A contract cleaning company disinfects clinics, schools and offices at night. Today its staff carry foggers from room to room and breathe what they spread. It needs a spray disinfection mobile robot that drives itself through empty rooms, fills them with a fine fog that hangs in the air, and returns to its charger. The company runs the machines itself and pays for their repairs, so its own technicians must reach whatever wears, clogs or leaks with hand tools. Staff fill it, drain it into a bucket, and now and then pull it along by its upper part.

It works indoors on hard floors, often wet, with water-based disinfectant. It must use the company's existing docks: two sprung pins, 123 and 145 mm above the floor, giving 42 V at 2 A, and an infrared beacon at 186 mm.

We expect to sell 1,000 a year. The works cost should stay under €4,000. The maker has the sheet-metal, machining, moulding and assembly capacity usual for service robots, and regular suppliers for castings, extrusions, rubber, coatings, electronics and standard drives.

| Need | Target or limit |
|---|---|
| Liquid carried | 16 L |
| Output | adjustable, 800 to 3,000 mL/h |
| Droplets | under 10 µm |
| Fog released | at least 1.1 m above the floor |
| Overall height | at most 1,450 mm |
| Circle swept when turning on the spot | at most 600 mm |
| Dry mass | at most 50 kg |
| Speed | 0.8 m/s |
| Slope, full | climb and park on 8° |
| Door sill | 10 mm |
| Run time | 3 h at 1,200 mL/h |
| Emergency stop | to ISO 13850; halts within 0.3 m on the level |

The designer's answer:

## What the rooms ask of it

At the mass limit the full robot weighs 50 kg, plus 16 kg in the tank and about 3 kg in the fogger: 69 kg. On 8° gravity pulls back with 69 × 9.81 × sin 8° = 94 N.

Droplet size decides the fog source. A 50 µm drop falls at about 75 mm/s and is on the floor in half a minute. A 3 µm drop falls at 0.3 mm/s and hangs for over an hour.

The circle favours a round body with its drive axle through the middle. The liquid stands high because fog must leave high, so everything else heavy goes low.

## Choices that set the layout

| Question | Chosen | Rejected, and why |
|---|---|---|
| Making fog | 1.7 MHz ultrasonic discs, about 3 µm | Low-pressure nozzles: coarse drops wet the floor |
| Driving | Direct-drive hub motors | In-line geared motors: only 71 mm is free between battery strap and wheel carrier; angled gearing adds wear |
| Floor contact | Sprung drive wheels, four fixed-height casters | Six rigid wheels: a dip lifts the drive wheels |
| Frame | Flat plates on turned pillars | Welded frame: needs a jig and straightening, and can't be replaced in parts |
| Feeding the pool | Gravity and a float valve | Pump and level control: more to power and repair |
| Tank | One rotomoulded piece | Two injected halves: two large tools and a long weld, against the cost aim |

## Wheels that keep their grip

Each 165 mm wheel needs 94 × 0.0825 / 2 = 3.9 N m on the slope; rolling resistance of about 15 N adds 0.6 N m. The motor gives 5 N m rated and 10 N m peak. Its spring-applied brake holds 5 N m.

Each wheel carrier slides on two 12 mm posts in long ball bearings. The tyre runs 60 mm outboard of the posts, and plain bushes could bind under that overhang. Two springs of 65 N and 31 N of carrier and wheel put 161 N on each tyre, 322 N in all. Holding on 8° then needs a friction of 94 / 322 = 0.29.

At the foot of a ramp the wheels droop about 13 mm and each spring falls to 27 N. The tyres still bear 170 N. As they start to climb, they and the front casters put 462 N on the ramp, and 462 × tan 8° = 65 N pulls back; with rolling resistance that takes a grip of 80 / 170 = 0.47.

At a 10 mm sill the trailing front casters carry about 355 × 214 / 372 = 204 N and need 213 N of push. Dry grip at 0.7 gives 225 N, a thin margin. The carrier can rise 12 mm and drop 14 mm. A front caster bears about 102 N against a 50 kg rating.

## A clear slot for the lidar

The base plate is 5 mm steel, the middle and deck plates 4 mm. The lidar looks out between 275 and 304 mm. Four posts behind it carry the deck and leave about 270° of view; a fifth, hollow post takes the harness. The rotor has 9 mm to the deck plate, since the deck's front sinks under load.

The neck hangs on a folded steel spine, 90 mm wide. I take 100 N at the screen, 1,021 mm up. If the spine carried it alone, the 20 mm deep section at 424 mm would see 59.7 N m / 443 mm³ = 135 MPa, below the 235 MPa yield. Below that its flanges deepen and run aft as two toes, and brackets tie down the shoulders.

## Fog without a flood

Four heads of 750 mL/h stand under a shallow pool. A blower sweeps air over it, round a baffle that throws back large drops, and up a chimney through the tank into the mast and four arms.

The float holds the pool at 34 to 39 mm. Nose down on 8° the float, 42 mm behind the middle, lets in 6 mm more, and the edge rises 158 × tan 8° = 22 mm, to 552 mm; the tank's seat is at 558 mm. The tank is airtight except for a vent pipe whose mouth hangs at 536 mm. If the valve weeps, the pool shuts that mouth and the feed stops. A failed seal drains through a pipe past the electrics to the floor.

The tank stands on its valve flange and on an arc of the basin opposite, so warp in the moulding doesn't change the gap between valve stem and float lever.

With only weight, step and dowels to hold them, a pull at the tank could bring it down on someone. A webbing strap therefore runs over the tank, in front of the mast, to the steel brackets in the shoulders, and holds tank and fogger down. A rearward pull of 100 N at the tank's top puts at most 100 × 490 / 224 = 219 N on it, or 110 N on each of its two screws.

## Pieces, materials and processes

At 1,000 a year, moulds pay for shells with ledges and bosses; they ask for 3 mm walls and draft. Flat and folded steel needs no tool of its own. Round parts and ducts come from stock.

| Family | Material | Process |
|---|---|---|
| Three plates, cradles, battery hatch | S235 | Laser cut, cradles bent; powder coated |
| Spine; brackets and strap | S235; DC01 | Laser cut, bent, zinc plated |
| Wheel carriers | 6061-T6 | Milled, anodised |
| Guide posts | Hardened shaft steel | Turned, ground, hard chromed |
| Pillars, slot and cable posts, dowels | 6061-T6 | Turned |
| Shells, skirts, fogger housing | ABS | Injection moulded |
| Light ring and bar; sensor window | Acrylic; PC | Injection moulded |
| Basin, baffle, float lever; float | PP | Moulded; turned |
| Tank; valve body | HDPE | Rotomoulded; turned, so that it welds in |
| Mast, arms, drain pipe; hub | PVC | Sawn; moulded |
| Mast collar | EPDM | Pressed |
| Charging contacts and block | Copper, acetal | Laser cut |

Bought: hub motors, casters, linear bearings, 37 V 14 Ah battery, motor driver, computers, lidar, camera, display, atomizer heads, blower, switches, hoses and tank strap. The two circuit boards are our own.

## Leads, stops and plugs

The harness climbs the hollow post, passes under the fogger and runs up behind the spine. Motor leads hang in free loops to the moving carriers. Plugs on each board differ unless their pin-outs match.

The emergency stop has two contacts, each opening its own relay. Either relay cuts drives and fogger; one of the contacts also closes the brakes. The button stands behind the head, where a hand reaches it from every side. A separate switch releases the brakes so that the robot can be pushed.

## Building and mending it

Casters, skirts and drive units go on the base plate first, then electrics, middle plate, front and side lower shells, deck and upper shells. The basin is wired upside down on the bench. Fogger, tank, strap and mast follow; battery and rear lower shell come last.

For service the mast pulls out, the strap unbuckles, the tank lifts off and can be set down full on its feet, and the fogger lifts off its dowels after two plugs. Two screws open the rear shell to fuse, power board and driver. A cock drains the pool into a bucket.

## Check against the brief

| Target | Verdict |
|---|---|
| 16 L | To be tested: estimated at just over 16 L below the filler |
| 800 to 3,000 mL/h | Missed at the top: the four heads are rated at 3,000 together, which leaves nothing for fog that settles on its way to the arms. Stronger heads are needed, sized by a test of that loss, and perhaps a larger converter, fuse and supply plug, all three now at 10 A |
| Under 10 µm | To be tested; about 3 µm expected |
| Fog at 1.1 m | Met at the arms: about 1,290 mm. Open at the mast's foot, where some leaks at about 830 mm |
| Height | Met: 1,301 mm at the arm tips |
| Swept circle | Met: 533 mm over the swivelling casters; the body is 500 mm |
| Dry mass | Met: 43 kg |
| 0.8 m/s | Met: 93 of 180 rpm |
| 8° | Torque and brake met (4.5 and 3.9 of 5 N m); wet grip to be tested at the ramp's foot. Short of 0.47 there, the springs must be longer and softer |
| 10 mm sill | Missed from a standstill on wet floors, and unsure on dry ones: it takes a grip of 213 / 322 = 0.66. The robot's map must therefore mark sills, and the controller take them at a run: at 0.8 m/s it carries 69 × 0.8² / 2 = 22 J, and lifting the front casters takes 204 × 0.01 = 2 J. This is to be tested with a full tank, also for tipping over the front casters |
| 3 h | To be tested: 14 Ah (518 Wh) allows 173 W, of which the heads take 72 W; blower, brakes, computers, lamps, lidar and rolling add 61 W before losses. Whether the 40 W to spare cover losses and settled fog must be measured. A pack of 10.4 Ah would allow 128 W, 5 W too little even without them. Charging takes 7 h or more |
| Stop in 0.3 m | To be tested: 121 N of braking on 69 kg gives 0.18 m plus switching delay, if wet floors give a grip of 121 / 322 = 0.38 |
| ISO 13850 | To be tested. It asks for at least PL c, which must first be worked out: a single contact and transistor close the brakes. The ballast must also bear a blow on the button, which tips the empty robot at 43 × 9.81 × 0.158 / 0.985 = 68 N |
| Dock | Contact heights, sensor height (186 mm) and voltage met; docking to be tested |
| Hand-tool repair | Met for tank and fogger; to be tested for the power board, whose far screws lie about 300 mm inside the rear shell, and for the wheel drives behind the side shells. The battery comes out from below, with the robot on blocks |
| Disinfectant fog | Open: the blower draws it past the fogger board, so both boards need a coating; the lidar's sight in fog is to be tested |
| €4,000 | Not costed; served by the rotomoulded tank, stock PVC ducts and untooled frame. Parts, moulds and labour must be added up before release |

Trade-offs, accepted unless a change is named:

- Sprung wheels leave the empty robot's casters only about 100 N. One side unloads at 100 × 0.089 = 9 N m, and the robot then leans on its springs.
- A forward push at the screen lifts the empty robot's rear casters at about 15 N (100 × 0.158 / 1.02) and tips it over at 65 N at most (43 × 9.81 × 0.158 / 1.02), before the neck sees its 100 N. The strap passes a rearward pull at the tank's top on to the whole robot, which tips over when empty at about 81 N (43 × 9.81 × 0.158 / 0.826). It could fall on whoever pulls it by the head or the tank, so it needs ballast and casters further out, within 50 kg and 600 mm; the push it then bears and the wheels' extra droop at ramps must be worked out. Neither this change nor the stronger heads are in the model yet, and both hold up its release.
- At full output a charge lasts at most 2.1 h, long before the tank is empty.
- With a failed battery, releasing the brakes needs the charger; they have no hand lever. To be pulled from where it failed, the robot needs an outside socket for a spare battery.
- If the strap's buckle is left open, only weight, step and dowels hold tank and fogger. That hazard remains until a catch that shuts by itself is added.
- Notches in the mast collar interrupt its seal on the tank, so a little fog can leak at the mast's foot, below 1.1 m. The collar must get an unbroken lip.

design.py (build123d, millimetres) builds the pieces and their assembly, and ends with product, the parts list, where each made piece names the folder of its shop programs. Its other words: bodies: what moves as one, the first standing still; joins: how the copies of a body hold; joints: a tree, each at 0 in the pose drawn; holds_by: the pair that keeps a setting, or hand, or load; stops: copies that meet at the end of a range; followers: pushed along until they touch; rolls: how it runs on the floor; springs: their two ends; cables: drawn only; order: each copy with the way it comes from, and how far; show: about six seconds of the product at work; along: threaded on before the wire is fixed; in_place: wound, tied or threaded where it sits; carries: the load of its use; yearly: how many are made in a year; spec: the ratings, loads, sizes and flows of such a product; drives: what moves each axis; tools: tool points with their payload. Part 1 of 4:

FILE: design.py
"""Spray disinfection robot: a round differential-drive chassis that carries an ultrasonic fogger. It heads along -Y."""
import functools
import math

from build123d import *


# ---- Mouldings in general
WALL = 3.0
DRAFT = 0.6
SLOPE = math.tan(math.radians(DRAFT))
SEAM = 0.3
BOSS_D, BOSS_PILOT = 7.0, 2.8  # for 3.5 screws
INLAY = 1.5  # window, glass and grille lie this deep in their walls
GATE_ROOM = 0.7  # beside the gate of lens, window and grille, for its vestige
SLOT_W, SLOT_L = 4.5, 5.5  # for M4 in skirt and light ring; radial, to take up their shrinkage

# ---- Running gear
BASE_R, BASE_Z, BASE_T = 240.0, 85.0, 5.0
BASE_TOP = BASE_Z + BASE_T
WHEEL_D, TYRE_W, TRACK = 165.0, 42.0, 392.0
AXLE_Z = WHEEL_D / 2
WHEEL_GAP_X, WHEEL_GAP_Y = 168.0, 88.0  # notch in the base plate
MOTOR_PCD, MOTOR_PILOT = 36.0, 20.0  # hub motor flange: four M6 on a 36 circle; the pilot's bore passes the motor's plugs
MOTOR_HOLES = [(MOTOR_PCD / 2 * math.cos(math.radians(a)), MOTOR_PCD / 2 * math.sin(math.radians(a))) for a in (45, 135, 225, 315)]
GUIDE_X, GUIDE_Y, GUIDE_D = 136.0, 42.0, 11.95  # before plating
CARRIER_W, CARRIER_L, CARRIER_H, CARRIER_Z, LEAD_IN, M6_CLEAR = 45.0, 116.0, 50.0, 53.0, 0.6, 6.6
MOTOR_X = GUIDE_X + CARRIER_W / 2
SLIDE_BORE, SLIDE_D, SLIDE_PLAY, SLIDE_L, SLIDE_PROUD = 12.0, 21.0, 0.02, 57.0, 6.8  # linear ball bearing LM12LUU, whose ring lies on the carrier
CRADLE_T, CRADLE_H, CRADLE_L, CRADLE_W, CRADLE_EAR, CRADLE_SHIFT = 3.0, 53.0, 164.0, 60.0, 26.0, -3.0
CRADLE_BOLTS = [(CRADLE_SHIFT + x, y) for x in (-17, 17) for y in (-98, 98)]
GUIDE_Z0, GUIDE_Z1 = BASE_Z - CRADLE_H + CRADLE_T, BASE_TOP + CRADLE_H - CRADLE_T
PAD_D, PAD_BORE, PAD_T, BUFFER_D, BUFFER_H = 28.0, 11.0, 4.0, 20.0, 25.0
DROOP, BUMP = CARRIER_Z - GUIDE_Z0 - PAD_T, GUIDE_Z1 - BUFFER_H - CARRIER_Z - CARRIER_H
SPRING_Z = CARRIER_Z + CARRIER_H + SLIDE_PROUD
SPRING_D, SPRING_WIRE, SPRING_COILS, SPRING_FITTED, SPRING_FREE = 20.0, 1.8, 6, GUIDE_Z1 - SPRING_Z, 52.0
CASTER_D, CASTER_W, CASTER_TRAIL = 65.0, 28.0, 28.0
CASTERS = [(x, y) for y in (-186.0, 186.0) for x in (-89.0, 89.0)]

# ---- Frame
PILLAR_D = 20.0
PILLARS = [(x, y) for x in (-120.0, 120.0) for y in (-140.0, 140.0)]
MID_R, MID_Z, PLATE_T, LINER_T = 241.0, 263.0, 4.0, 3.0
MID_TOP = MID_Z + PLATE_T
DECK_R, DECK_Z = 232.0, 310.0
DECK_TOP = DECK_Z + PLATE_T
POST_D = 25.0
POSTS = [(x, y) for x in (-132.0, 132.0) for y in (-24.0, 24.0)]  # they leave the lidar 270 degrees
DUCT_Y, DUCT_D, DUCT_SPIGOT, DUCT_SPIGOT_H, DUCT_BORE, DUCT_CHAMFER = 150.0, 45.0, 40.0, 8.0, 35.0, 1.0
PIPE_AT, PIPE_D, PIPE_WALL, PIPE_Z0, PIPE_GROMMET_HOLE = (85.0, 85.0), 32.0, 2.0, 72.0, 36.0  # leads the leak of a failed seal to the floor
PIPE_COLLAR_D, PIPE_COLLAR_WALL, PIPE_COLLAR_H, PIPE_SEAL_T = 40.0, 3.9, 19.0, 4.5  # the atomizer housing squeezes the seal by a third
PIPE_Z1 = DECK_TOP + PIPE_COLLAR_H
BRACKET_T, BRACKET_W, BRACKET_H, BRACKET_FOOT, BRACKET_HOLE = 3.0, 30.0, 58.0, 24.0, 48.0
BRACKET_FEET = [(-8.0, 15.0), (8.0, 15.0)]
DOOR_AZS, DOOR_R, DOOR_BRACKET_W, DOOR_FOOT, DOOR_FEET = (145.0, 215.0), 245.0, 14.0, 36.0, [(0.0, 15.0), (0.0, 28.0)]
SPINE_T, SPINE_W, SPINE_DEPTH, SPINE_Y, SPINE_TOP = 2.0, 90.0, 20.0, -218.0, 870.0
# The spine's flanges deepen toward the deck, and run aft under the atomizer housing as two toes that take a push or pull at the head
SPINE_ROOT_DEPTH, SPINE_FLARE_H, SPINE_KNEE_R, SPINE_RELIEF, TOE_L, TOE_H, TOE_FOOT = 27.0, 110.0, 16.0, 6.5, 95.0, 19.0, 18.0
SPINE_FEET = [(x, y) for x in (-54.0, 54.0) for y in (15.0, 85.0)]
SPINE_BOSSES = [(x, z) for z in (420.0, 600.0, 780.0) for x in (-22.0, 22.0)]
CLOSURE_BOSSES = [(x, z) for z in (500.0, 835.0) for x in (-20.0, 20.0)]
CLINCH_HOLE, GROMMET_HOLE, SPINE_GROMMET_Z, HARNESS_CLIP_ZS = 5.4, 10.0, 485.0, (550.0, 690.0, 810.0)

# ---- Electrics
BATTERY_W, BATTERY_L, BATTERY_H = 80.0, 190.0, 70.0
STRAP_T, STRAP_L, STRAP_PAD, STRAP_EAR = 1.5, 150.0, 3.0, 22.0
STRAP_H, STRAP_W = BATTERY_H + STRAP_PAD - BASE_T, BATTERY_W + 2
HATCH_W, HATCH_L, HATCH_T = 122.0, 220.0, 3.0
HATCH_SCREWS = [(x, y) for x in (-52.0, 52.0) for y in (-92.0, 92.0)]
MOTOR_CLIP_Y, MOTOR_CLIP_Z = 36.0, 143.0
STRAP_SCREWS = [(x, y) for x in (-54.0, 54.0) for y in (-55.0, 55.0)]
BOARD_T, STANDOFF_H = 1.6, 8.0
POWER_W, POWER_L = 84.0, 184.0
POWER_HOLES = [(x, y) for x in (-30.0, 30.0) for y in (-62.0, 62.0)]
POWER_Z = BASE_TOP + STRAP_H + STANDOFF_H
POWER_PLUGS = {"battery": (4, 83), "charge": (-28, 83), "drives": (36.5, 46), "fogger": (36.5, 28), "switch": (35.5, 8), "stop": (-36.5, 4), "release": (-36.5, 19),
               "ring": (36.5, -12), "bar": (36.5, -32), "head": (-35, -12), "frame": (-35, -32), "computer": (-22, -84), "lidar": (0, -84),
               "signals": (22, -84), "left brake": (36.5, -51), "right brake": (-36.5, -51)}
CONVERTER_AT, CONVERTER_L, CONVERTER_W, CONVERTER_H = (150.0, -82.0), 74.0, 52.0, 32.0
CONVERTER_SCREWS = [(x, y) for x in (-32.0, 32.0) for y in (-28.0, 28.0)]
CONVERTER_TERMINALS = {"in": -10.0, "out": 10.0}
FOG_BOARD_L, FOG_BOARD_W, FOG_BOARD_X = 110.0, 76.0, 120.0
FOG_BOARD_HOLES = [(x, y) for x in (-50.0, 50.0) for y in (-33.0, 21.0)]
FOG_PLUGS = {"supply": (34, 31), "link": (-14, 31), "knob": (-33, 31), "blower": (-49, 12), "level": (-49, -12), **{f"head {k + 1}": (x, -31) for k, x in enumerate((-36, 30, 8, -14))}}
BOX_Y, BOX_L, BOX_W = 152.0, 146.0, 90.0  # motor driver behind the battery, computer before it
BOX_SCREWS = [(x, y) for x in (-67.0, 67.0) for y in (-25.0, 25.0)]
LIDAR_Y, LIDAR_D, LIDAR_H = -176.0, 80.0, 34.0
LIDAR_ROOM_D = 84.0  # opening in the upper liner, which keeps the rotor clear when the deck flexes
LIDAR_SCREWS = [(x, y) for x in (-22.0, 22.0) for y in (-16.0, 16.0)]
CAMERA_Y, CAMERA_Z, CAMERA_PITCH = -209.0, 243.0, 45.0
CAMERA_FEET = [(-52.0, 15.0), (52.0, 15.0)]
CONTACT_Y, CONTACT_Z, CONTACT_SIZE, CONTACT_T = 236.0, 134.0, 70.0, 10.0
STRIP_L, STRIP_W, STRIP_T, STRIP_PITCH, STRIP_HOLE_PITCH, STRIP_SINK_D = 56.0, 14.0, 3.0, 22.0, 36.0, 6.8
STRIP_SCREWS = [(x * STRIP_HOLE_PITCH / 2, z * STRIP_PITCH / 2) for x in (-1, 1) for z in (-1, 1)]
CONTACT_SCREWS = [(x, z) for x in (-24.0, 24.0) for z in (-27.0, 27.0)]
CONTACT_FEET = [(-22.0, 15.0), (22.0, 15.0)]
BLOCK_TOP, DOCK_SENSOR_Z, DOCK_SENSOR_D, DOCK_SENSOR_L = 69.0, 52.0, 18.0, 32.0  # heights above the middle of the contacts

# ---- Lower body
SKIRT_R, SKIRT_Z, SKIRT_FRONT_TOP, SKIRT_REAR_TOP = 249.0, 70.0, 116.0, 94.0
STEP_Y0, STEP_Y1 = -128.0, -66.0
LAP, LAP_DEPTH, LAP_GAP = 4.0, 1.8, 0.6  # half lap of skirt and shell; the shells hang clear of the skirt
SHELL_TOP, SEAM_AZ = 275.0, 53.5
REAR_SEAM_AZ = 180 - SEAM_AZ
SEAM_GAP_AZ = math.degrees(SEAM / SKIRT_R)
TAB_R, TAB_W = 231.0, 16.0
FRONT_TABS, REAR_TABS = (-42.0, -10.0, 10.0, 42.0), (63.0, 117.0, 162.0, 198.0, 243.0, 297.0)
LEDGE_R, LEDGE_T, LINER_SCREW_R = 219.0, 3.5, 228.0
LINER_SCREW_AZS = (-40.0, 40.0, 65.0, 115.0, 245.0, 295.0)  # two each for the front and side shells
LINER_R, LINER_Z = 243.4, MID_TOP + LEDGE_T
COVER_W, COVER_TOP, COVER_BRACKET_R = 25.0, 242.0, 231.0
WINDOW_W, WINDOW_TOP, WINDOW_H = 115.0, 264.0, 48.0

# ---- Light ring
RING_R, RING_Z, RING_TOP, RING_BORE_R = 250.0, DECK_Z - WALL, 333.0, 221.0
RING_SCREW_R, RING_SCREWS = 226.5, (-80.0, -15.0, 15.0, 80.0)
RIB_R, RIB_TOP = 238.0, 328.0  # carries the lamps

# ---- Upper body
BODY_R, COLLAR_R, EDGE_R, SIDE_DRAFT = 248.0, 196.0, 5.0, 1.5
COLLAR_LEAN = 4.0  # the opening round the fogger meets the side seams at this angle, on which the moulds shut
# The chest: height, how far it stands before the axis, and how round it is (1: as the base, 0: flat).
CHEST = [(320, 248, 1), (370, 248, 1), (420, 248, 1), (470, 248, 1), (520, 248, 1), (570, 247.5, 1), (620, 246, 1), (670, 243.5, 1), (720, 240.5, 1),
         (770, 237, 1), (820, 233, 1), (870, 226, 0.8), (920, 212, 0.4), (970, 194, 0), (1020, 175.8, 0), (1070, 157.6, 0), (1120, 139.4, 0)]
# Its edge seen from the front, at NECK_Y: the straight shoulder, then tangent arcs (radius, turn) up to the crown.
NECK_Y, SHOULDER_X, SHOULDER_Z, SHOULDER_ANGLE = -200.0, 185.0, 432.0, 23.5
NECK_ARCS = [(100, -35), (350, -12), (620, -22), (710, -11.5), (450, 20), (105, 12.5), (17, 67)]
FACE_TILT, FACE_Y, FACE_Z, HEAD_DEPTH = 20.0, -175.2, 1021.5, 26.0
FACE = Plane((0, FACE_Y, FACE_Z), x_dir=(1, 0, 0), z_dir=(0, -math.cos(math.radians(FACE_TILT)), math.sin(math.radians(FACE_TILT))))
GLASS_W, GLASS_H, LCD_W, LCD_H, LCD_T = 198.0, 116.0, 165.0, 100.0, 5.5  # 7 inch panel
FACE_BOARD_HOLES = [(x, y) for x in (-45.0, 45.0) for y in (-26.0, 26.0)]
HEAD_BOSSES = [(x, y, z) for y, z in ((-133.0, 1090.0), (-186.0, 945.0)) for x in (-60.0, 60.0)]  # the lower pair takes a blow on the emergency stop
# The emergency stop stands on a pod behind the head, beside the mast: a hand reaches it from every side, and a wall doesn't
STOP_X, STOP_Y, STOP_Z, STOP_D, STOP_HEAD_D, POD_D, POD_H, POD_DRAFT = 64.0, -145.0, 985.0, 22.0, 40.0, 46.0, 36.0, 3.0
BAR_W, BAR_L, BAR_Z, BAR_T = 16.0, 326.0, 683.0, 1.8
GATE_HOLE_D = 6.0  # drilled where the sprue stood
SPEAKER_AZ, SPEAKER_Z, SPEAKER_R, SPEAKER_PITCH = 43.5, 382.0, 229.0, 42.0
SPEAKER_ROWS, SPEAKER_HOLE_D, SPEAKER_DX, SPEAKER_DZ = (5, 7, 9, 7, 5), 2.5, 5.8, 7.8
SPEAKER_HOLES = [((row - 2) * SPEAKER_DZ, (i - (n - 1) / 2) * SPEAKER_DX) for row, n in enumerate(SPEAKER_ROWS) for i in range(n)]
SPEAKER_SCREWS = [(x * SPEAKER_PITCH / 2, z * SPEAKER_PITCH / 2) for x in (-1, 1) for z in (-1, 1)]
SPEAKER_FEET = [(-12.0, 15.0), (12.0, 15.0)]
TIE_X, TIE_Y, TIE_HOLE_D = 204.0, -77.0, 4.5  # the screw in each shoulder, which also holds an end of the tank's strap
TIE_REACH, TIE_TIP = 18.0, 8.0  # its bracket
BAND_W, BAND_T, BAND_X, BAND_FOOT_X, BAND_PLATE_D, BAND_PLATE_T = 20.0, 1.5, 172.0, 196.0, 24.0, 2.0  # the tank's strap and its end plates
FIX_X, FIX_Y, FIX_Z = 100.0, 199.0, DECK_TOP + BRACKET_HOLE  # bosses of front shell and deck cover
CLOSURE_Z, CLOSURE_GATE_Z = 450.0, 770.0
PANEL_Y, PANEL_Z, PANEL_W, PANEL_H = 229.0, 371.0, 96.0, 46.0  # recess for power switch and brake release, so deep that a wall can't press them
SWITCH_X, SWITCH_D, PANEL_PLAY = 25.0, 19.0, 0.5  # panel holes of 19

# ---- Fogger
DOWEL_R, DOWELS, DOWEL_D, DOWEL_H, DOWEL_PIN_D = 170.0, (30.0, 90.0, 150.0, 210.0, 270.0, 320.0), 16.0, 22.0, 8.0  # one is offset as a key
TUB_R, TUB_Z, TUB_TOP = 193.0, DECK_TOP + DOWEL_H, 567.0
DOWEL_PLAY, OUTLET_D = 1.6, 26.0  # holes in the housing's floor
DRIP_TOP, DRIP_R, DRIP_T, DRIP_ARC = 441.0, 203.0, 1.2, 136.0  # the strip that roofs the gap behind the housing
CONNECTOR_AZS, CONNECTOR_Z, CONNECTOR_D = (152.0, 208.0), 470.0, 16.0  # supply and signal plug
LEAD_AZS, LEAD_R, LEAD_HOLE = (165.0, 195.0), 218.0, 20.0  # their leads' holes in the deck cover, which pass the chassis plugs
GRILLE_W, GRILLE_H, GRILLE_Z = 116.0, 76.0, 510.0
KNOB_AZ, KNOB_Z, COCK_AZ, COCK_Z, COCK_D, COCK_SHANK, COCK_BODY_D = 130.0, 510.0, 145.0, 451.0, 12.0, 11.0, 18.0
DRAIN_AT, DRAIN_D, DRAIN_BOSS_D, DRAIN_CORE_D, DRAIN_SEAL_T, DRAIN_HEX_H = (0.0, 143.0), 10.0, 16.0, 8.4, 1.5, 5.0  # M10x1 in the basin's floor
BARB_L, BARB_D, BARB_RIDGE_D, BARB_NOSE, BARB_BORE, HOSE_CLIP_W = 18.0, 8.4, 9.6, 6.0, 5.5, 6.0  # for 8 mm hose; the clip lies behind the ridge
HOSE_D, HOSE_BORE, HOLDER_AZ, HOSE_TAIL, PARKED_BEND = 12.0, 8.0, 110.0, 45.0, 100.0  # the drain hose, parked along the housing
HOSE_BEND, LOOP_Y, LOOP_Z, LOOP_R = 30.0, 30.0, 347.0, 120.0  # the basin's hose, in a loop over the housing's floor
BASIN_RIBS, LUGS, LUG_Z, LUG_PILOT = (0.0, 130.0, 230.0), (130.0, 230.0), 549.0, 2.3
RIM_TOP, SEAT_Z, WELL_R, FLOOR_Z, UNDER = 571.0, 558.0, 158.5, 485.0, 10.0  # the basin
UNDER_Z = FLOOR_Z - WALL - UNDER
HEAD_D, HEAD_RING_R, HEAD_SCREW_R, HEADS = 50.0, 57.0, 34.0, (45.0, 135.0, 225.0, 315.0)
# The float holds the pool at 519 to 524. The pool has no overflow, so a slope or a stop spills nothing: the tank's gasket and the air tower's lip stand 40 and more above it.
# The tank is airtight but for its vent pipe. If the valve weeps, the pool rises to the pipe's mouth and shuts it, and the tank gives no more
TOWER_X, TOWER_D, TOWER_TOP = -120.0, 36.0, 578.0
VENT_AT, VENT_D, VENT_WALL, VENT_Z0, VENT_Z1 = (-108.0, -30.0), 10.0, 2.0, 536.0, 814.0
BLOWER_SCREWS = [(x, y) for x in (-22.0, 22.0) for y in (-22.0, 22.0)]
LEVEL_AT, KEY_AT, KEY_TOP, KEY_PLAY = (-70.0, -102.0), (0.0, -124.0), 561.0, 2.5
BAFFLE_R, BAFFLE_H, BAFFLE_WINDOW_H = 94.0, 118.0, 53.0
VALVE_X, VALVE_Y, VALVE_ARM, FLOAT_ARM, PIVOT_Z = 118.0, -45.0, 14.0, 73.0, 535.0
PIVOT_Y = VALVE_Y + VALVE_ARM
FLOAT_D, FLOAT_H, LEVER_T, LEVER_W = 44.0, 33.0, 4.0, 12.0
VALVE_D, VALVE_FLANGE_D, VALVE_FLANGE_T, VALVE_SPIGOT_H, VALVE_SLEEVE_D, VALVE_SLEEVE_H = 25.0, 38.0, 4.0, 6.0, 9.0, 6.0
VALVE_PORT_D, VALVE_PORT_R, STEM_D, STEM_HEAD_D, SEAL_T, VALVE_LIFT = 2.5, 6.0, 6.0, 18.0, 2.0, 3.0
LIP_D, LIP_BORE, LIP_H = 16.5, 15.0, 1.0  # the valve's seat
VALVE_SEAT_H = VALVE_SPIGOT_H + LIP_H
VALVE_PORTS = [(VALVE_PORT_R * x, VALVE_PORT_R * y) for x, y in ((1, 0), (0, 1), (-1, 0), (0, -1))]
STEM_RUN_D, STEM_HEAD_T, SEAL_BORE = STEM_D - 0.2, 2.5, STEM_D - 1
# The tank stands on its valve, in a socket beside the float's bearings, and on the high arc of the land across from it. So the basin alone sets the gap
# from stem to lever, whatever the tank's warp or creep; the rest of the land lies lower, and only catches it
VALVE_AZ, FLANGE_LEAD_IN = math.degrees(math.atan2(VALVE_X, -VALVE_Y)), 2.0
CUP_PLAY, CUP_WALL, CUP_H, CUP_LEAD_IN, CUP_MOUTH, CUP_RIBS, CUP_RIB_R, CUP_RIB_T = 0.3, 2.2, 3.0, 1.2, 30.0, (-105.0, 0.0, 105.0), 11.0, 2.2
LAND_R, LAND_W, LAND_H, LAND_RELIEF, LAND_ARC = 173.0, 2.4, 6.0, 2.5, 140.0
# The gasket is a stock lip profile, 9.5 high when free. The tank bends it down by 3.5 with about 2 N, and it follows the tank 3 up or down
GASKET_R0, GASKET_R1, GASKET_R2, GASKET_FOOT, GASKET_H, GASKET_LIP = 160.0, 168.0, 171.6, 2.5, LAND_H + 0.3, 1.0
TANK_R, TANK_Z, TANK_TOP, TANK_WALL, CHIMNEY_R = 182.5, SEAT_Z + LAND_H, 826.0, 4.0, 43.0
TANK_STEP_R = WELL_R - 3  # it enters the well though moulded 2% too large
TANK_FLOOR_Z, DOME_R, DOME_Z, WAIST_Z, WAIST_R = 556.0, 97.0, 750.0, 778.0, 12.0  # the dome leaves it 16 L under the filler
BAY_X, BAY_R, BAY_H = -92.0, 50.0, 36.0  # room for the air tower
FOOT_AZS, FOOT_RING_R, FOOT_D, FOOT_H = (45.0, 160.0, 230.0, 310.0), 127.0, 32.0, 23.0  # they reach 4 below the valve's stem
FILLER_Y, FILLER_D, FILLER_DEPTH = 111.0, 70.0, 28.0
GAUGE_Z, GAUGE_PITCH, GAUGE_D = 690.0, 180.0, 12.0
MAST_D, MAST_WALL, MAST_Z0, MAST_Z1 = 80.0, 2.0, 794.0, 1266.0
MAST_COLLAR_D, MAST_COLLAR_H, NOTCHES, NOTCH_W, NOTCH_H, NOTCH_R = 98.0, 16.0, 8, 22.0, 8.0, 44.0
SLEEVE_PLAY, GRIP_RIBS, GRIP_RIB_ARC, RIB_GRIP = 0.3, 8, 2.5, 0.5
HUB_R, HUB_Z, HUB_H = 43.5, 1257.0, 36.0
ARM_W, ARM_H, ARM_WALL, ARM_L, ARM_RISE, ARMS, HUB_TURN = 28.0, 17.0, 1.5, 152.0, 6.0, (0.0, 90.0, 180.0, 270.0), 45.0
ARM_ROOT_R, ARM_ROOT_Z, SOCKET_L = 44.0, 20.0, 8.0

UP, DOWN, FORE, AFT = (0, 0, 1), (0, 0, -1), (0, -1, 0), (0, 1, 0)
ON_FLOOR = (Align.CENTER, Align.CENTER, Align.MIN)


# ---------------------------------------------------------------- Places and sketches
def polar(az, r, z=0.0):
    """The point az degrees round from the heading, toward +X."""
    return Vector(r * math.sin(math.radians(az)), -r * math.cos(math.radians(az)), z)


def turned(az):
    return Rot(0, 0, az)


def facing(point, way):
    """A place whose Z points that way."""
    return Location(Plane(point, z_dir=way))


def upright(y):
    """The plane of X and Z at that y; its normal is the heading."""
    return Plane.XZ.offset(-y)


def outline(plane, *corners):
    """A sketch through corners (u, v) or (u, v, radius)."""
    with BuildSketch() as sketch:
        Polygon(*[c[:2] for c in corners], align=None)
        for c in corners:
            if len(c) > 2 and c[2]:
                fillet(sketch.vertices().sort_by_distance((c[0], c[1], 0))[0], c[2])
    return plane * sketch.sketch


def section(*corners, az=90.0):
    """A half section of (r, z) corners to revolve about Z, starting at az."""
    return outline(Plane.XZ.rotated((0, 0, az - 90)), *corners)


def folded(plane, t, *line):
    """The section of sheet t thick along its middle line, with bends of inside radius t."""
    line = [Vector(*p) for p in line]
    ways = [(b - a).normalized() for a, b in zip(line, line[1:])]
    sides = []
    for side in (1, -1):
        corners = []
        for k, p in enumerate(line):
            before, after = ways[max(k - 1, 0)], ways[min(k, len(ways) - 1)]
            turn = before.cross(after).Z
            across = (Vector(-before.Y, before.X) + Vector(-after.Y, after.X)) / (1 + before.dot(after))
            q = p + across * (side * t / 2)
            corners.append((q.X, q.Y, 0 if before is after else t if turn * side > 0 else 2 * t))
        sides.append(corners)
    return outline(plane, *sides[0], *sides[1][::-1])


def discs(plane, d, places=((0, 0),)):
    """A sketch of circles."""
    with BuildSketch(plane) as sketch:
        with Locations(*[tuple(p)[:2] for p in places]):
            Circle(d / 2)
    return sketch.sketch


def pads(plane, w, h, r, places=((0, 0),)):
    """A sketch of rectangles with corners of radius r; r of half the width gives slots."""
    with BuildSketch(plane) as sketch:
        with Locations(*places):
            if r >= min(w, h) / 2:
                SlotOverall(max(w, h), min(w, h), rotation=0 if w > h else 90)
            elif r:
                RectangleRounded(w, h, r)
            else:
                Rectangle(w, h)
    return sketch.sketch


def radial_slots(z, r, azs):
    """Sketches of screw slots that point at the axis."""
    return [pads(Plane.XY.offset(z).rotated((0, 0, az)), SLOT_W, SLOT_L, SLOT_W, [(0, -r)]) for az in azs]


def pointed_disc(plane, r, arc, lean):
    """A sketch of a circle whose last arc degrees toward +X and -X are straight flanks, lean degrees off Y."""
    x, y = r * math.cos(math.radians(arc)), r * math.sin(math.radians(arc))
    tip = x + y * math.tan(math.radians(lean))
    with BuildSketch(plane) as sketch:
        with BuildLine():
            for s in (-1, 1):
                ThreePointArc((-x, s * y), (0, s * r), (x, s * y))
                Polyline((s * x, -y), (s * tip, 0), (s * x, y))
        make_face()
    return sketch.sketch


def free_corners(part, t):
    """The edges across a sheet's thickness."""
    return [e for e in part.edges().filter_by(GeomType.LINE) if abs(e.length - t) < 1e-6]


@functools.cache
def boss(length, d=BOSS_D, hole=BOSS_PILOT):
    """A drafted screw boss: its face on z = 0, its root at -length."""
    grow = length * SLOPE
    with BuildPart() as part:
        revolve(section((hole / 2, 0), (d / 2, 0), (d / 2 + grow, -length), (hole / 2 - grow, -length)), Axis.Z)
    return part.part


# ---------------------------------------------------------------- The skin of the lower body
def drum_r(z, depth=0.0):
    return SKIRT_R - (z - SKIRT_Z) * SLOPE - depth


@functools.cache
def drum(depth):
    """All that lies deeper than depth under the skin of skirt and lower shell."""
    with BuildPart() as part:
        revolve(section((0, 40), (drum_r(40, depth), 40), (drum_r(300, depth), 300), (0, 300), az=130), Axis.Z)
    return part.part


@functools.cache
def under_waist(lift):
    """All that lies under the skirt's stepped top edge, lifted by lift."""
    high, low = SKIRT_FRONT_TOP + lift, SKIRT_REAR_TOP + lift
    with BuildPart() as part:
        extrude(outline(Plane.YZ, (-320, 0), (-320, high), (STEP_Y0 + 10, high, 35), (STEP_Y1 - 10, low, 35), (320, low), (320, 0)), 320, both=True)
    return part.part


@functools.cache
def shield(inset):
    """The sensor window's outline, as a bar along the heading."""
    half, bottom = WINDOW_W / 2, WINDOW_TOP - WINDOW_H
    with BuildPart() as part:
        with BuildSketch(upright(-225)):
            add(outline(Plane.XY, (-half - 4, WINDOW_TOP, 6), (-half + 22, bottom + 13, 60), (0, bottom - 4, 45), (half - 22, bottom + 13, 60), (half + 4, WINDOW_TOP, 6)))
            if inset:
                offset(amount=-inset)
        extrude(amount=75, dir=FORE)
    return part.part


@functools.cache
def cover_slot(inset):
    """The seam cover's round-topped outline, as a bar along the heading."""
    with BuildPart() as part:
        extrude(pads(upright(-225), COVER_W - 2 * inset, 200 - 2 * inset, COVER_W, [(0, COVER_TOP - 100)]), 90, dir=FORE)
    return part.part


@functools.cache
def contact_notch():
    with BuildPart() as part:
        half, top = CONTACT_SIZE / 2 + 0.5, CONTACT_Z + BLOCK_TOP + 0.5
        foot = half + (top - SKIRT_Z) * SLOPE
        extrude(outline(upright(225), (-foot, SKIRT_Z), (foot, SKIRT_Z), (half, top, 4.5), (-half, top, 4.5)), 90, dir=AFT)
    return part.part


@functools.cache
def lap_room():
    """What the skirt takes from the shells' lower edge."""
    with BuildPart() as part:
        add(under_waist(LAP + LAP_GAP))
        add(drum(LAP_DEPTH - SEAM), mode=Mode.INTERSECT)
        add(under_waist(LAP_GAP))
    return part.part


def skirt(start, arc, tabs):
    top, tab_top = SKIRT_FRONT_TOP + 2 * LAP, BASE_TOP + WALL
    bore = drum_r(BASE_TOP, 3.4)
    with BuildPart() as part:
        revolve(section((SKIRT_R, SKIRT_Z), (drum_r(top), top), (bore + (top - BASE_TOP) * SLOPE, top), (bore, BASE_TOP),
                        (bore + (BASE_TOP - SKIRT_Z) * SLOPE, SKIRT_Z), az=start + SEAM_GAP_AZ), Axis.Z, arc - 2 * SEAM_GAP_AZ)
        add(under_waist(LAP), mode=Mode.INTERSECT)
        add(under_waist(2 * LAP) - under_waist(0) - drum(LAP_DEPTH), mode=Mode.SUBTRACT)
        for az in tabs:  # tabs that lie on the base plate
            on_plate = Plane.XY.offset(BASE_TOP).rotated((0, 0, az))
            extrude(outline(on_plate, (-TAB_W / 2, -bore - 1), (TAB_W / 2, -bore - 1), (TAB_W / 2, 7 - TAB_R, 5), (-TAB_W / 2, 7 - TAB_R, 5)), tab_top - BASE_TOP, dir=UP)
        for slot in radial_slots(BASE_TOP, TAB_R, tabs):
            extrude(slot, WALL, mode=Mode.SUBTRACT)
    return part.part


def make_front_skirt():
    return skirt(-SEAM_AZ, 2 * SEAM_AZ, FRONT_TABS)


def make_rear_skirt():
    return skirt(SEAM_AZ, 360 - 2 * SEAM_AZ, REAR_TABS)


def lower_shell(start, arc, drilled, ledge=LINER_Z):
    """An arc of the lower wall with its rounded rim and the ledge that lies on the middle plate, under the liner."""
    rim = drum_r(SHELL_TOP)
    with BuildPart() as part:
        revolve(section((drum_r(BASE_Z), BASE_Z), (rim, SHELL_TOP, 2), (rim - 2.9, SHELL_TOP), (rim - 3.1, ledge), (LEDGE_R, ledge), (LEDGE_R - 0.1, MID_TOP),
                        (drum_r(MID_TOP, WALL), MID_TOP, 1), (drum_r(BASE_Z, WALL), BASE_Z), az=start + SEAM_GAP_AZ), Axis.Z, arc - 2 * SEAM_GAP_AZ)
        add(lap_room(), mode=Mode.SUBTRACT)
        add([turned(az) * cover_slot(0) for az in (-SEAM_AZ, SEAM_AZ)], mode=Mode.SUBTRACT)
        extrude(discs(Plane.XY.offset(MID_TOP), 4.5, [polar(az, LINER_SCREW_R) for az in LINER_SCREW_AZS]), LEDGE_T, mode=Mode.SUBTRACT)
        if drilled:
            extrude(discs(Plane.XY.offset(MID_TOP), GATE_HOLE_D, [polar(start + arc / 2, LINER_SCREW_R)]), LEDGE_T, mode=Mode.SUBTRACT)
    return part.part


@functools.cache
def window_room():
    """The recess for the sensor window, and the opening in its floor."""
    with BuildPart() as part:
        add(shield(0) - drum(INLAY))
        add(shield(4) - drum(WALL))
    return part.part


def make_front_lower_shell(drilled=True):
    with BuildPart() as part:
        add(lower_shell(-SEAM_AZ, 2 * SEAM_AZ, drilled))
        add(window_room(), mode=Mode.SUBTRACT)
    return part.part


def make_left_lower_shell(drilled=True):
    return lower_shell(SEAM_AZ, REAR_SEAM_AZ - SEAM_AZ, drilled)


def make_right_lower_shell(drilled=True):
    left = make_left_lower_shell(drilled)
    with BuildPart() as part:
        mirror(left, about=Plane.YZ)
    return part.part


def door_plane(az):
    """The rear lower shell's face at one of its screws."""
    z = BASE_TOP + BRACKET_HOLE
    return Plane(polar(az, drum_r(z), z), z_dir=polar(az, 1))


def make_rear_lower_shell(drilled=True):
    """The door to battery plug, fuse, power board and motor driver: its ledge slides in under the liner, and two screws hold it from outside."""
    with BuildPart() as part:
        add(lower_shell(REAR_SEAM_AZ, 2 * SEAM_AZ, drilled, LINER_Z - SEAM))
        add(contact_notch(), mode=Mode.SUBTRACT)
        if drilled:
            for az in DOOR_AZS:
                extrude(discs(door_plane(az), 4.5), 5, both=True, mode=Mode.SUBTRACT)
    return part.part


def make_seam_cover():
    """Drawn at the heading; it fills the notch between the two lower shells."""
    with BuildPart() as part:
        add(cover_slot(0.4))
        add(drum(0), mode=Mode.INTERSECT)
        add(drum(WALL), mode=Mode.SUBTRACT)
        add(lap_room(), mode=Mode.SUBTRACT)
        z = BASE_TOP + BRACKET_HOLE
        add(facing((0, -COVER_BRACKET_R, z), AFT) * boss(drum_r(z, 2) - COVER_BRACKET_R))
    return part.part


def make_sensor_window():
    with BuildPart() as part:
        add(shield(SEAM))
        split(bisect_by=Plane.XY.offset(WINDOW_TOP - GATE_ROOM), keep=Keep.BOTTOM)
        add(drum(0), mode=Mode.INTERSECT)
        add(drum(INLAY), mode=Mode.SUBTRACT)
    return part.part


def make_lower_liner():
    with BuildPart() as part:
        with BuildSketch():
            Circle(LINER_R)
            add(discs(Plane.XY, POST_D + 1, POSTS), mode=Mode.SUBTRACT)
            add(discs(Plane.XY, DUCT_D + 1, [(0, DUCT_Y)]), mode=Mode.SUBTRACT)
            add(discs(Plane.XY, PIPE_D + 1, [PIPE_AT]), mode=Mode.SUBTRACT)
            add(discs(Plane.XY, LIDAR_D + 2, [(0, LIDAR_Y)]), mode=Mode.SUBTRACT)
            add(discs(Plane.XY, 4.5, LINER_SCREWS), mode=Mode.SUBTRACT)
        extrude(amount=LINER_T)
    return part.part


def make_upper_liner():
    with BuildPart() as part:
        with BuildSketch():
            Circle(BODY_R)
            add(discs(Plane.XY, POST_D + 1, POSTS), mode=Mode.SUBTRACT)
            add(discs(Plane.XY, DUCT_D + 1, [(0, DUCT_Y)]), mode=Mode.SUBTRACT)
            add(discs(Plane.XY, PIPE_D + 1, [PIPE_AT]), mode=Mode.SUBTRACT)
            add(discs(Plane.XY, LIDAR_ROOM_D, [(0, LIDAR_Y)]), mode=Mode.SUBTRACT)
            add(discs(Plane.XY, 4.5, RING_SCREW_PLACES), mode=Mode.SUBTRACT)
        extrude(amount=LINER_T)
    return part.part


def make_light_ring():
    """Half of the opal ring, with a floor that is clamped under the deck plate and a rib for the lamps."""
    # The ring is split at its sides
    lean, rib_lean = (RING_TOP - RING_Z) * SLOPE, (RIB_TOP - DECK_Z) * SLOPE
    with BuildPart() as part:
        revolve(section((RING_BORE_R, RING_Z), (RING_R, RING_Z), (RING_R - lean, RING_TOP, 0.8), (RING_R - WALL - 0.4 + lean, RING_TOP), (RING_R - WALL - 0.4, DECK_Z, WALL / 2),
                        (RIB_R, DECK_Z), (RIB_R - rib_lean, RIB_TOP), (RIB_R - 2 + rib_lean, RIB_TOP), (RIB_R - 2, DECK_Z), (RING_BORE_R, DECK_Z),
                        az=-90 + SEAM_GAP_AZ / 2), Axis.Z, 180 - SEAM_GAP_AZ)
        for slot in radial_slots(RING_Z, RING_SCREW_R, RING_SCREWS):
            extrude(slot, WALL, mode=Mode.SUBTRACT)
    return part.part


# ---------------------------------------------------------------- The skin of the upper body
@functools.cache
def chest(depth):
    """All that lies deeper than depth behind the front surface."""
    with BuildPart() as part:
        for k, (z, stands, roundness) in enumerate(CHEST):
            below, above = CHEST[max(k - 1, 0)], CHEST[min(k + 1, len(CHEST) - 1)]
            front = stands - depth * math.hypot(1, (above[1] - below[1]) / (above[0] - below[0]))
            r = BODY_R / max(roundness, 0.001) - depth
            arc = [Vector(r * math.sin(s / r), r * (1 - math.cos(s / r)) - front) for s in range(-420, 421, 35)]
            with BuildSketch(Plane.XY.offset(z)):
                with BuildLine():
                    add(Edge.make_spline(arc, parameters=list(range(len(arc)))))
                    Polyline(arc[-1], (arc[-1].X, 60), (arc[0].X, 60), arc[0])
                make_face()
        loft()
    return part.part


def side_growth(y):
    """How much shoulders, neck and head have grown by their draft at that y."""
    return (y - NECK_Y) * math.tan(math.radians(SIDE_DRAFT))


def shoulder_z(x, y=0.0, depth=0.0):
    a = math.radians(SHOULDER_ANGLE)
    return SHOULDER_Z - (x - SHOULDER_X) * math.tan(a) + (side_growth(y) - depth) / math.cos(a)


@functools.cache
def silhouette(depth):
    """Shoulders, neck and head as a drafted bar along the heading."""
    out = BODY_R + 30
    with BuildPart() as part:
        with BuildSketch(upright(10)):
            with BuildLine():
                edge = Line((out, shoulder_z(out, NECK_Y)), (SHOULDER_X, SHOULDER_Z))
                low = edge @ 0
                for radius, turn in NECK_ARCS:
                    edge = JernArc(edge @ 1, edge % 1, radius, turn)
                mirror(about=Plane.YZ)
                TangentArc(edge @ 1, (-(edge @ 1).X, (edge @ 1).Y), tangent=edge % 1)
                Polyline(low, (out, DECK_Z), (-out, DECK_Z), (-out, low.Y))
            make_face()
            offset(amount=side_growth(10) - depth, kind=Kind.INTERSECTION)
        extrude(amount=270, dir=FORE, taper=SIDE_DRAFT)
    return part.part


@functools.cache
def torso(depth):
    """The front half of the upper body, solid, with its rounded edge."""
    with BuildPart() as part:
        add(chest(depth))
        add(silhouette(depth), mode=Mode.INTERSECT)
        boxes = [(e, e.bounding_box()) for e in part.edges()]
        fillet([e for e, box in boxes if box.min.Z > SPEAKER_Z and box.min.Y < -100 and abs(e.tangent_at(0.5).Y) < 0.99], EDGE_R - depth)
    return part.part


@functools.cache
def fogger_room(grown):
    """What the neck leaves free behind it: a cylinder round the fogger, cut off by the back of the head."""
    with BuildPart() as part:
        extrude(pointed_disc(Plane.XY.offset(DECK_Z), COLLAR_R + grown, COLLAR_LEAN, COLLAR_LEAN), 900, dir=UP)
        split(bisect_by=FACE.offset(grown - HEAD_DEPTH), keep=Keep.BOTTOM)
    return part.part


@functools.cache
def under_rim():
    """All under the bevelled edge on which the upper shells stand."""
    with BuildPart() as part:
        revolve(section((0, 290), (BODY_R + 12, 290), (BODY_R + 12, RING_TOP - 2), (BODY_R - 18, RING_TOP + 3), (0, RING_TOP + 3)), Axis.Z)
    return part.part


@functools.cache
def bar_slot(inset):
    with BuildPart() as part:
        extrude(pads(upright(-220), BAR_W - 2 * inset, BAR_L - 2 * inset, BAR_W, [(0, BAR_Z)]), 40, dir=FORE)
    return part.part


@functools.cache
def bar_seat():
    """The light bar's recess, with a pocket for its gate."""
    with BuildPart() as part:
        add(bar_slot(-SEAM))
        extrude(pads(upright(-220), 4, 14, 2, [(BAR_W / 2 + GATE_ROOM - 2, BAR_Z)]), 40, dir=FORE)
        add(chest(BAR_T), mode=Mode.SUBTRACT)
    return part.part


@functools.cache
def glass_room():
    high = GLASS_H * math.cos(math.radians(FACE_TILT)) + 4 * SEAM
    with BuildPart() as part:
        extrude(pads(upright(-140), GLASS_W + 2 * SEAM, high, 3, [(0, FACE.offset(-INLAY / 2).origin.Z)]), 70, dir=FORE)
        split(bisect_by=FACE.offset(-INLAY), keep=Keep.TOP)
    return part.part


def speaker_plane(side):
    return Plane(polar(side * SPEAKER_AZ, BODY_R + 2, SPEAKER_Z), x_dir=UP, z_dir=polar(side * SPEAKER_AZ, 1))


def tie_plane(side):
    """The shoulder's face at its screw."""
    a = math.radians(SHOULDER_ANGLE)
    return Plane((side * TIE_X, TIE_Y, shoulder_z(TIE_X, TIE_Y)), z_dir=(side * math.sin(a), -math.tan(math.radians(SIDE_DRAFT)), math.cos(a)))


def make_front_shell(drilled=True):
    """Front half of the deck's rim, chest, neck and head in one moulding."""
    with BuildPart() as bosses:
        add([facing((x, SPINE_Y, z), AFT) * boss(32) for x, z in SPINE_BOSSES])
        add([facing((x, -FIX_Y, FIX_Z), AFT) * boss(32) for x in (-FIX_X, FIX_X)])
        add([facing(p, AFT) * boss(22) for p in HEAD_BOSSES])
        add(chest(WALL / 2), mode=Mode.INTERSECT)
    with BuildPart() as part:
        add(torso(0))
        add(torso(WALL), mode=Mode.SUBTRACT)
        split(bisect_by=upright(-SEAM / 2), keep=Keep.TOP)  # it meets the deck cover in a seam at its widest
        add([fogger_room(0), under_rim()], mode=Mode.SUBTRACT)
        add(bosses.part)
        # Seat of the face glass, and the window for the panel behind it.
        add(glass_room(), mode=Mode.SUBTRACT)
        extrude(pads(upright(-140), LCD_W + 3, LCD_H, 3, [(0, FACE_Z - 1.5)]), 70, dir=FORE, mode=Mode.SUBTRACT)
        # Seat of the light bar, open above and below a bridge.
        add(bar_seat(), mode=Mode.SUBTRACT)
        extrude(pads(upright(-222), BAR_W - 5, BAR_L / 2 - 12, BAR_W, [(0, BAR_Z + s * (BAR_L / 4 + 3)) for s in (-1, 1)]), 40, dir=FORE, mode=Mode.SUBTRACT)
        if drilled:
            extrude(discs(upright(-225), GATE_HOLE_D, [(0, BAR_Z)]), 30, dir=FORE, mode=Mode.SUBTRACT)
            for side in (-1, 1):
                extrude(discs(speaker_plane(side), SPEAKER_HOLE_D, SPEAKER_HOLES), -10, mode=Mode.SUBTRACT)
                extrude(discs(tie_plane(side), TIE_HOLE_D), WALL + 2, both=True, mode=Mode.SUBTRACT)
    return part.part


def make_light_bar():
    with BuildPart() as part:
        add(bar_slot(0))
        add(chest(0), mode=Mode.INTERSECT)
        add(chest(BAR_T), mode=Mode.SUBTRACT)
    return part.part


CLOSURE_CUPS = [(x, SPINE_Y + SPINE_T, z) for x, z in CLOSURE_BOSSES] + HEAD_BOSSES
STOP = Pos(STOP_X, STOP_Y, STOP_Z) * Rot(-90, 0, 0)


@functools.cache
def closure_wells():
    """The wells in which the closure's screws sit."""
    with BuildPart() as well:
        revolve(section((0, 2.5), (4.3, 2.5), (4.7, 32), (0, 32)), Axis.Z)
    return [facing(p, AFT) * well.part for p in CLOSURE_CUPS]


@functools.cache
def stop_pod(depth):
    """All that lies deeper than depth in the emergency stop's pod."""
    r = POD_D / 2 - depth
    with BuildPart() as part:
        revolve(section((0, -depth), (r, -depth, 4 - depth), (r + (POD_H - depth) * math.tan(math.radians(POD_DRAFT)), -POD_H), (0, -POD_H)), Axis.Z)
    return STOP * part.part


def make_rear_closure(drilled=True):
    """Closes the back of neck and head, and carries the emergency stop."""
    with BuildPart() as cup:
        revolve(section((0, 0), (6.4, 0), (6.8, 30), (0, 30)), Axis.Z)
    with BuildPart() as part:
        add(fogger_room(WALL))
        add([facing(p, AFT) * cup.part for p in CLOSURE_CUPS])
        add([fogger_room(0) - stop_pod(0), stop_pod(WALL), *closure_wells()], mode=Mode.SUBTRACT)
        extrude(discs(upright(STOP_Y), STOP_D + PANEL_PLAY, [(STOP_X, STOP_Z)]), WALL, dir=FORE, mode=Mode.SUBTRACT)
        add(silhouette(WALL + SEAM), mode=Mode.INTERSECT)
        split(bisect_by=Plane.XY.offset(CLOSURE_Z), keep=Keep.TOP)
        for x, y, z in CLOSURE_CUPS:
            extrude(discs(upright(y), 4.5, [(x, z)]), 3, dir=AFT, mode=Mode.SUBTRACT)
        if drilled:
            extrude(discs(upright(-190), GATE_HOLE_D, [(0, CLOSURE_GATE_Z)]), 15, dir=FORE, mode=Mode.SUBTRACT)
    return part.part


@functools.cache
def rump(depth):
    """The deck's rim, solid and all round; the deck cover is cut from its rear half."""
    r, inner = BODY_R - depth, COLLAR_R - 6
    with BuildPart() as part:
        revolve(section((0, DECK_Z), (r, DECK_Z), (r, shoulder_z(r, depth=depth), EDGE_R - depth), (inner, shoulder_z(inner, depth=depth)), (0, shoulder_z(inner, depth=depth)), az=0), Axis.Z)
        grown = 2 * depth  # the recess for the switches
        extrude(pads(upright(PANEL_Y - depth), PANEL_W + grown, PANEL_H + grown, PANEL_H, [(0, PANEL_Z)]), 20, dir=AFT, taper=-3, mode=Mode.SUBTRACT)
        fillet([e for e in part.edges() if e.bounding_box().min.Y > PANEL_Y + 1], 1.5 * WALL - depth)
        fillet(part.faces().filter_by(Plane.XZ)[0].edges(), WALL / 2 + depth)
    return part.part


def on_deck_cover(az):
    """Where a lead of the fogger comes up through the shoulder; its Z points out."""
    return turned(az) * Pos(0, -LEAD_R, shoulder_z(LEAD_R)) * Rot(SHOULDER_ANGLE, 0, 0)


def make_deck_cover(drilled=True):
    with BuildPart() as part:
        add(rump(0))
        add([rump(WALL), fogger_room(0), under_rim()], mode=Mode.SUBTRACT)
        split(bisect_by=upright(SEAM / 2), keep=Keep.BOTTOM)
        add([facing((x, FIX_Y, FIX_Z), FORE) * boss(32) & rump(WALL / 2) for x in (-FIX_X, FIX_X)])
        extrude(discs(upright(PANEL_Y), SWITCH_D + PANEL_PLAY, [(-SWITCH_X, PANEL_Z)]), WALL, dir=FORE, mode=Mode.SUBTRACT)
        if drilled:  # the leads' holes, and the power switch's where the sprue stood
            for az in LEAD_AZS:
                extrude(discs(Plane(on_deck_cover(az)), LEAD_HOLE), 5, both=True, mode=Mode.SUBTRACT)
            extrude(discs(upright(PANEL_Y), SWITCH_D + PANEL_PLAY, [(SWITCH_X, PANEL_Z)]), WALL, dir=FORE, mode=Mode.SUBTRACT)
    return part.part


# ---------------------------------------------------------------- Frame and running gear
LINER_SCREWS = [polar(az, LINER_SCREW_R) for az in LINER_SCREW_AZS]
RING_SCREW_PLACES = [polar(az + half, RING_SCREW_R) for half in (0, 180) for az in RING_SCREWS]
SIDES = [turned(0), turned(180)]  # the robot's left (+X), then its right
COVER_BRACKETS = [turned(az) * Pos(0, -COVER_BRACKET_R, BASE_TOP) for az in (-SEAM_AZ, SEAM_AZ)]
DOOR_BRACKETS = [turned(az) * Pos(0, -DOOR_R, BASE_TOP) for az in DOOR_AZS]
DECK_BRACKETS = [half * Pos(x, -FIX_Y, DECK_TOP) for half in SIDES for x in (-FIX_X, FIX_X)]
SPEAKER_BRACKETS = [turned(az) * Pos(0, -SPEAKER_R, DECK_TOP) for az in (-SPEAKER_AZ, SPEAKER_AZ)]
TIE_NORMAL = tie_plane(1).z_dir

TIE_SLOPE, TIE_SKEW = math.acos(TIE_NORMAL.Z), math.degrees(math.atan2(-TIE_NORMAL.Y, TIE_NORMAL.X))
TIE_SEAT = tie_plane(1).offset(-WALL).origin
TIE_BRACKETS = [Pos(s * TIE_SEAT.X, TIE_SEAT.Y, DECK_TOP) * turned(-s * (90 + TIE_SKEW)) * Pos(0, -TIE_REACH, 0) for s in (-1, 1)]
SPINE_PLACE = Pos(0, SPINE_Y, DECK_TOP)
CONTACT_PLACE = turned(180) * Pos(0, -CONTACT_Y, BASE_TOP)
CAMERA_PLACE = Pos(0, CAMERA_Y, MID_Z) * Rot(0, 180, 0)
CONVERTER_PLACE = Pos(*CONVERTER_AT, MID_Z) * Rot(0, 180, 0)
BOX_PLACES = [Pos(0, y, BASE_TOP) for y in (BOX_Y, -BOX_Y)]


def feet(places, holes):
    """Where the holes of brackets at these places lie."""
    return [(place * Pos(*hole)).position for place in places for hole in holes]


def make_base_plate():
    with BuildPart() as part:
        with BuildSketch() as plate:
            Circle(BASE_R)
            for s in (-1, 1):  # wheel, carrier, and the way for the motor's lead
                add(pads(Plane.XY, 100, 2 * WHEEL_GAP_Y, 5, [(s * (WHEEL_GAP_X + 50), 0)]), mode=Mode.SUBTRACT)
                add(pads(Plane.XY, 100, CARRIER_L + 8, 5, [(s * (GUIDE_X + 16), 0)]), mode=Mode.SUBTRACT)
                add(pads(Plane.XY, 80, 28, 8, [(s * (GUIDE_X - 28), 0)]), mode=Mode.SUBTRACT)
            fillet([v for v in plate.vertices() if abs(abs(v.Y) - WHEEL_GAP_Y) < 1e-6 and abs(v.X) > TRACK / 2], 3)
            add(pads(Plane.XY, BATTERY_W + 1, BATTERY_L + 1, 2), mode=Mode.SUBTRACT)  # locates the battery, which goes in from below
            add(pads(Plane.XY, 14, 24, 4, [(0, BATTERY_L / 2)]), mode=Mode.SUBTRACT)  # lets its lead pass
            add(discs(Plane.XY, PIPE_D + 1, [PIPE_AT]), mode=Mode.SUBTRACT)
            add(discs(Plane.XY, 10.5, CASTERS), mode=Mode.SUBTRACT)
            add(discs(Plane.XY, M6_CLEAR, PILLARS + feet([side * Pos(GUIDE_X, 0) for side in SIDES], CRADLE_BOLTS)), mode=Mode.SUBTRACT)
            tapped = [polar(az, TAB_R) for az in FRONT_TABS + REAR_TABS] + STRAP_SCREWS + HATCH_SCREWS + feet(BOX_PLACES, BOX_SCREWS)
            add(discs(Plane.XY, 4, tapped + feet(COVER_BRACKETS, BRACKET_FEET) + feet(DOOR_BRACKETS, DOOR_FEET) + feet([CONTACT_PLACE], CONTACT_FEET)), mode=Mode.SUBTRACT)
        extrude(amount=BASE_T)
    return part.part


def make_middle_plate():
    with BuildPart() as part:
        with BuildSketch():
            Circle(MID_R)
            add(pads(Plane.XY, 110, 190, 20, [(0, 10)]), mode=Mode.SUBTRACT)  # head room over the power board
            add(discs(Plane.XY, PIPE_GROMMET_HOLE, [PIPE_AT]), mode=Mode.SUBTRACT)
            add(discs(Plane.XY, DUCT_SPIGOT + 0.8, [(0, DUCT_Y)]), mode=Mode.SUBTRACT)
            add(discs(Plane.XY, 14, [(0, LIDAR_Y + 24)]), mode=Mode.SUBTRACT)
            add(discs(Plane.XY, M6_CLEAR, PILLARS + POSTS), mode=Mode.SUBTRACT)
            add(discs(Plane.XY, 3.4, feet([Pos(0, LIDAR_Y)], LIDAR_SCREWS)), mode=Mode.SUBTRACT)
            add(discs(Plane.XY, 4, LINER_SCREWS + feet([CAMERA_PLACE], CAMERA_FEET) + feet([CONVERTER_PLACE], CONVERTER_SCREWS)), mode=Mode.SUBTRACT)
        extrude(amount=PLATE_T)
    return part.part


def make_deck_plate():
    with BuildPart() as part:
        with BuildSketch():
            Circle(DECK_R)
            add(discs(Plane.XY, DUCT_SPIGOT + 0.8, [(0, DUCT_Y)]), mode=Mode.SUBTRACT)
            add(discs(Plane.XY, M6_CLEAR, POSTS), mode=Mode.SUBTRACT)
            add(discs(Plane.XY, PIPE_D + 1, [PIPE_AT]), mode=Mode.SUBTRACT)
            from_below = [polar(az, DOWEL_R) for az in DOWELS] + feet(TIE_BRACKETS, BRACKET_FEET)
            add(discs(Plane.XY, 4.5, from_below), mode=Mode.SUBTRACT)
            add(pads(Plane.XY, SLOT_L, SLOT_W, SLOT_W, [(x, SPINE_Y + y) for x, y in SPINE_FEET]), mode=Mode.SUBTRACT)  # slots: four bends lie between the spine's feet
            add(discs(Plane.XY, 4, RING_SCREW_PLACES + feet(DECK_BRACKETS, BRACKET_FEET) + feet(SPEAKER_BRACKETS, SPEAKER_FEET)), mode=Mode.SUBTRACT)
        extrude(amount=PLATE_T)
    return part.part


def make_battery_hatch():
    """Carries the battery, under the base plate."""
    with BuildPart() as part:
        with BuildSketch():
            RectangleRounded(HATCH_W, HATCH_L, 8)
            add(discs(Plane.XY, 4.5, HATCH_SCREWS), mode=Mode.SUBTRACT)
        extrude(amount=HATCH_T)
    return part.part


def make_cradle():
    """Hangs under the base plate; turned over, it is the bridge on top. The origin lies between its ears, on their face."""
    t, half = CRADLE_T, (CRADLE_L - CRADLE_T) / 2
    ear, floor = CRADLE_L / 2 + CRADLE_EAR, t / 2 - CRADLE_H
    with BuildPart() as part:
        extrude(folded(Plane.YZ.offset(CRADLE_SHIFT), t, (-ear, -t / 2), (-half, -t / 2), (-half, floor), (half, floor), (half, -t / 2), (ear, -t / 2)), CRADLE_W / 2, both=True)
        fillet(free_corners(part, t), 4)
        extrude(discs(Plane.XY, M6_CLEAR, CRADLE_BOLTS + [(0, -GUIDE_Y), (0, 0), (0, GUIDE_Y)]), -CRADLE_H, mode=Mode.SUBTRACT)
    return part.part


def make_carrier():
    """Slides on the guide posts and carries the hub motor."""
    with BuildPart() as part:
        Box(CARRIER_W, CARRIER_L, CARRIER_H, align=ON_FLOOR)
        with Locations(*[(0, y, CARRIER_H) for y in (-GUIDE_Y, GUIDE_Y)]):
            CounterSinkHole(SLIDE_D / 2, SLIDE_D / 2 + LEAD_IN, counter_sink_angle=90)
        with Locations(Plane((CARRIER_W / 2, 0, AXLE_Z - CARRIER_Z), x_dir=(0, 1, 0), z_dir=(1, 0, 0))):
            CounterSinkHole(MOTOR_PILOT / 2, MOTOR_PILOT / 2 + LEAD_IN, counter_sink_angle=90)
            with Locations(*MOTOR_HOLES):
                Hole(M6_CLEAR / 2)
    return part.part


TAP_DEPTH, DRILL_DEPTH, POINT = 16.0, 20.0, math.tan(math.radians(31))  # M6 in the ends of posts and pillars


def spacer(d, length, through=False):
    """A round bar, chamfered and tapped M6 at both ends."""
    r, core = d / 2, 2.5
    with BuildPart() as part:
        revolve(section((0, 0), (r - 0.5, 0), (r, 0.5), (r, length - 0.5), (r - 0.5, length), (0, length)), Axis.Z)
        deep = length / 2 if through else DRILL_DEPTH
        for end in (Location(), Pos(0, 0, length) * Rot(180, 0, 0)):
            revolve(end * section((0, 0), (3, 0), (3, TAP_DEPTH), (core, TAP_DEPTH), (core, deep), (0, deep + core * POINT)), Axis.Z, mode=Mode.SUBTRACT)
    return part.part


def make_guide_post():
    return spacer(GUIDE_D, GUIDE_Z1 - GUIDE_Z0)


def make_pillar():
    return spacer(PILLAR_D, MID_Z - BASE_TOP)


def make_slot_post():
    return spacer(POST_D, DECK_Z - MID_TOP, through=True)


def make_cable_post():
    """Leads the harness across the lidar's slot, behind its field; its mouth stands proud of the deck, under the atomizer housing's floor."""
    high, r, spigot, bore, c = DECK_Z - MID_TOP, DUCT_D / 2, DUCT_SPIGOT / 2, DUCT_BORE / 2, DUCT_CHAMFER
    end = [(bore, c - DUCT_SPIGOT_H), (bore + c, -DUCT_SPIGOT_H), (spigot - 0.5, -DUCT_SPIGOT_H), (spigot, 0.5 - DUCT_SPIGOT_H), (spigot, 0), (r, 0)]
    with BuildPart() as part:
        revolve(section(*end, *[(x, high - z) for x, z in end[::-1]]), Axis.Z)
    return part.part


DOWEL_PIN_H, DOWEL_TAP, DOWEL_DRILL = 8.0, 9.0, 11.5


def make_dowel():
    """Carries and locates the fogger."""
    r, pin, top = DOWEL_D / 2, DOWEL_PIN_D / 2, DOWEL_H + DOWEL_PIN_H
    with BuildPart() as part:
        revolve(section((2, 0), (r, 0), (r, DOWEL_H), (pin, DOWEL_H), (pin, top - 1.5), (pin - 1.5, top), (0, top), (0, DOWEL_DRILL + 1.65 * POINT),
                        (1.65, DOWEL_DRILL), (1.65, DOWEL_TAP), (2, DOWEL_TAP)), Axis.Z)
    return part.part


def washer(d, bore, t):
    with BuildPart() as part:
        with BuildSketch():
            Circle(d / 2)
            Circle(bore / 2, mode=Mode.SUBTRACT)
        extrude(amount=t)
    return part.part


def make_drain_pipe():
    """Dry in use: it takes what a failed seal lets into the atomizer housing past the electrics to the floor."""
    return washer(PIPE_D, PIPE_D - 2 * PIPE_WALL, PIPE_Z1 - PIPE_Z0)


def make_pipe_collar():
    """Hangs the drain pipe in the deck plate, and carries its seal."""
    return washer(PIPE_COLLAR_D, PIPE_COLLAR_D - 2 * PIPE_COLLAR_WALL, PIPE_COLLAR_H)


def make_stop_pad():
    return washer(PAD_D, PAD_BORE, PAD_T)


def make_suspension_spring():
    return washer(SPRING_D, SPRING_D - 2 * SPRING_WIRE, SPRING_FITTED)


def angle(width, high, foot, holes):
    """A steel angle: its upright's outer face on y = 0, its foot toward +Y."""
    t = BRACKET_T
    with BuildPart() as part:
        extrude(folded(Plane.YZ, t, (t / 2, high), (t / 2, t / 2), (foot, t / 2)), width / 2, both=True)
        fillet(free_corners(part, t), 3)
        extrude(discs(Plane.XY, 4.5, holes), t, mode=Mode.SUBTRACT)
    return part.part
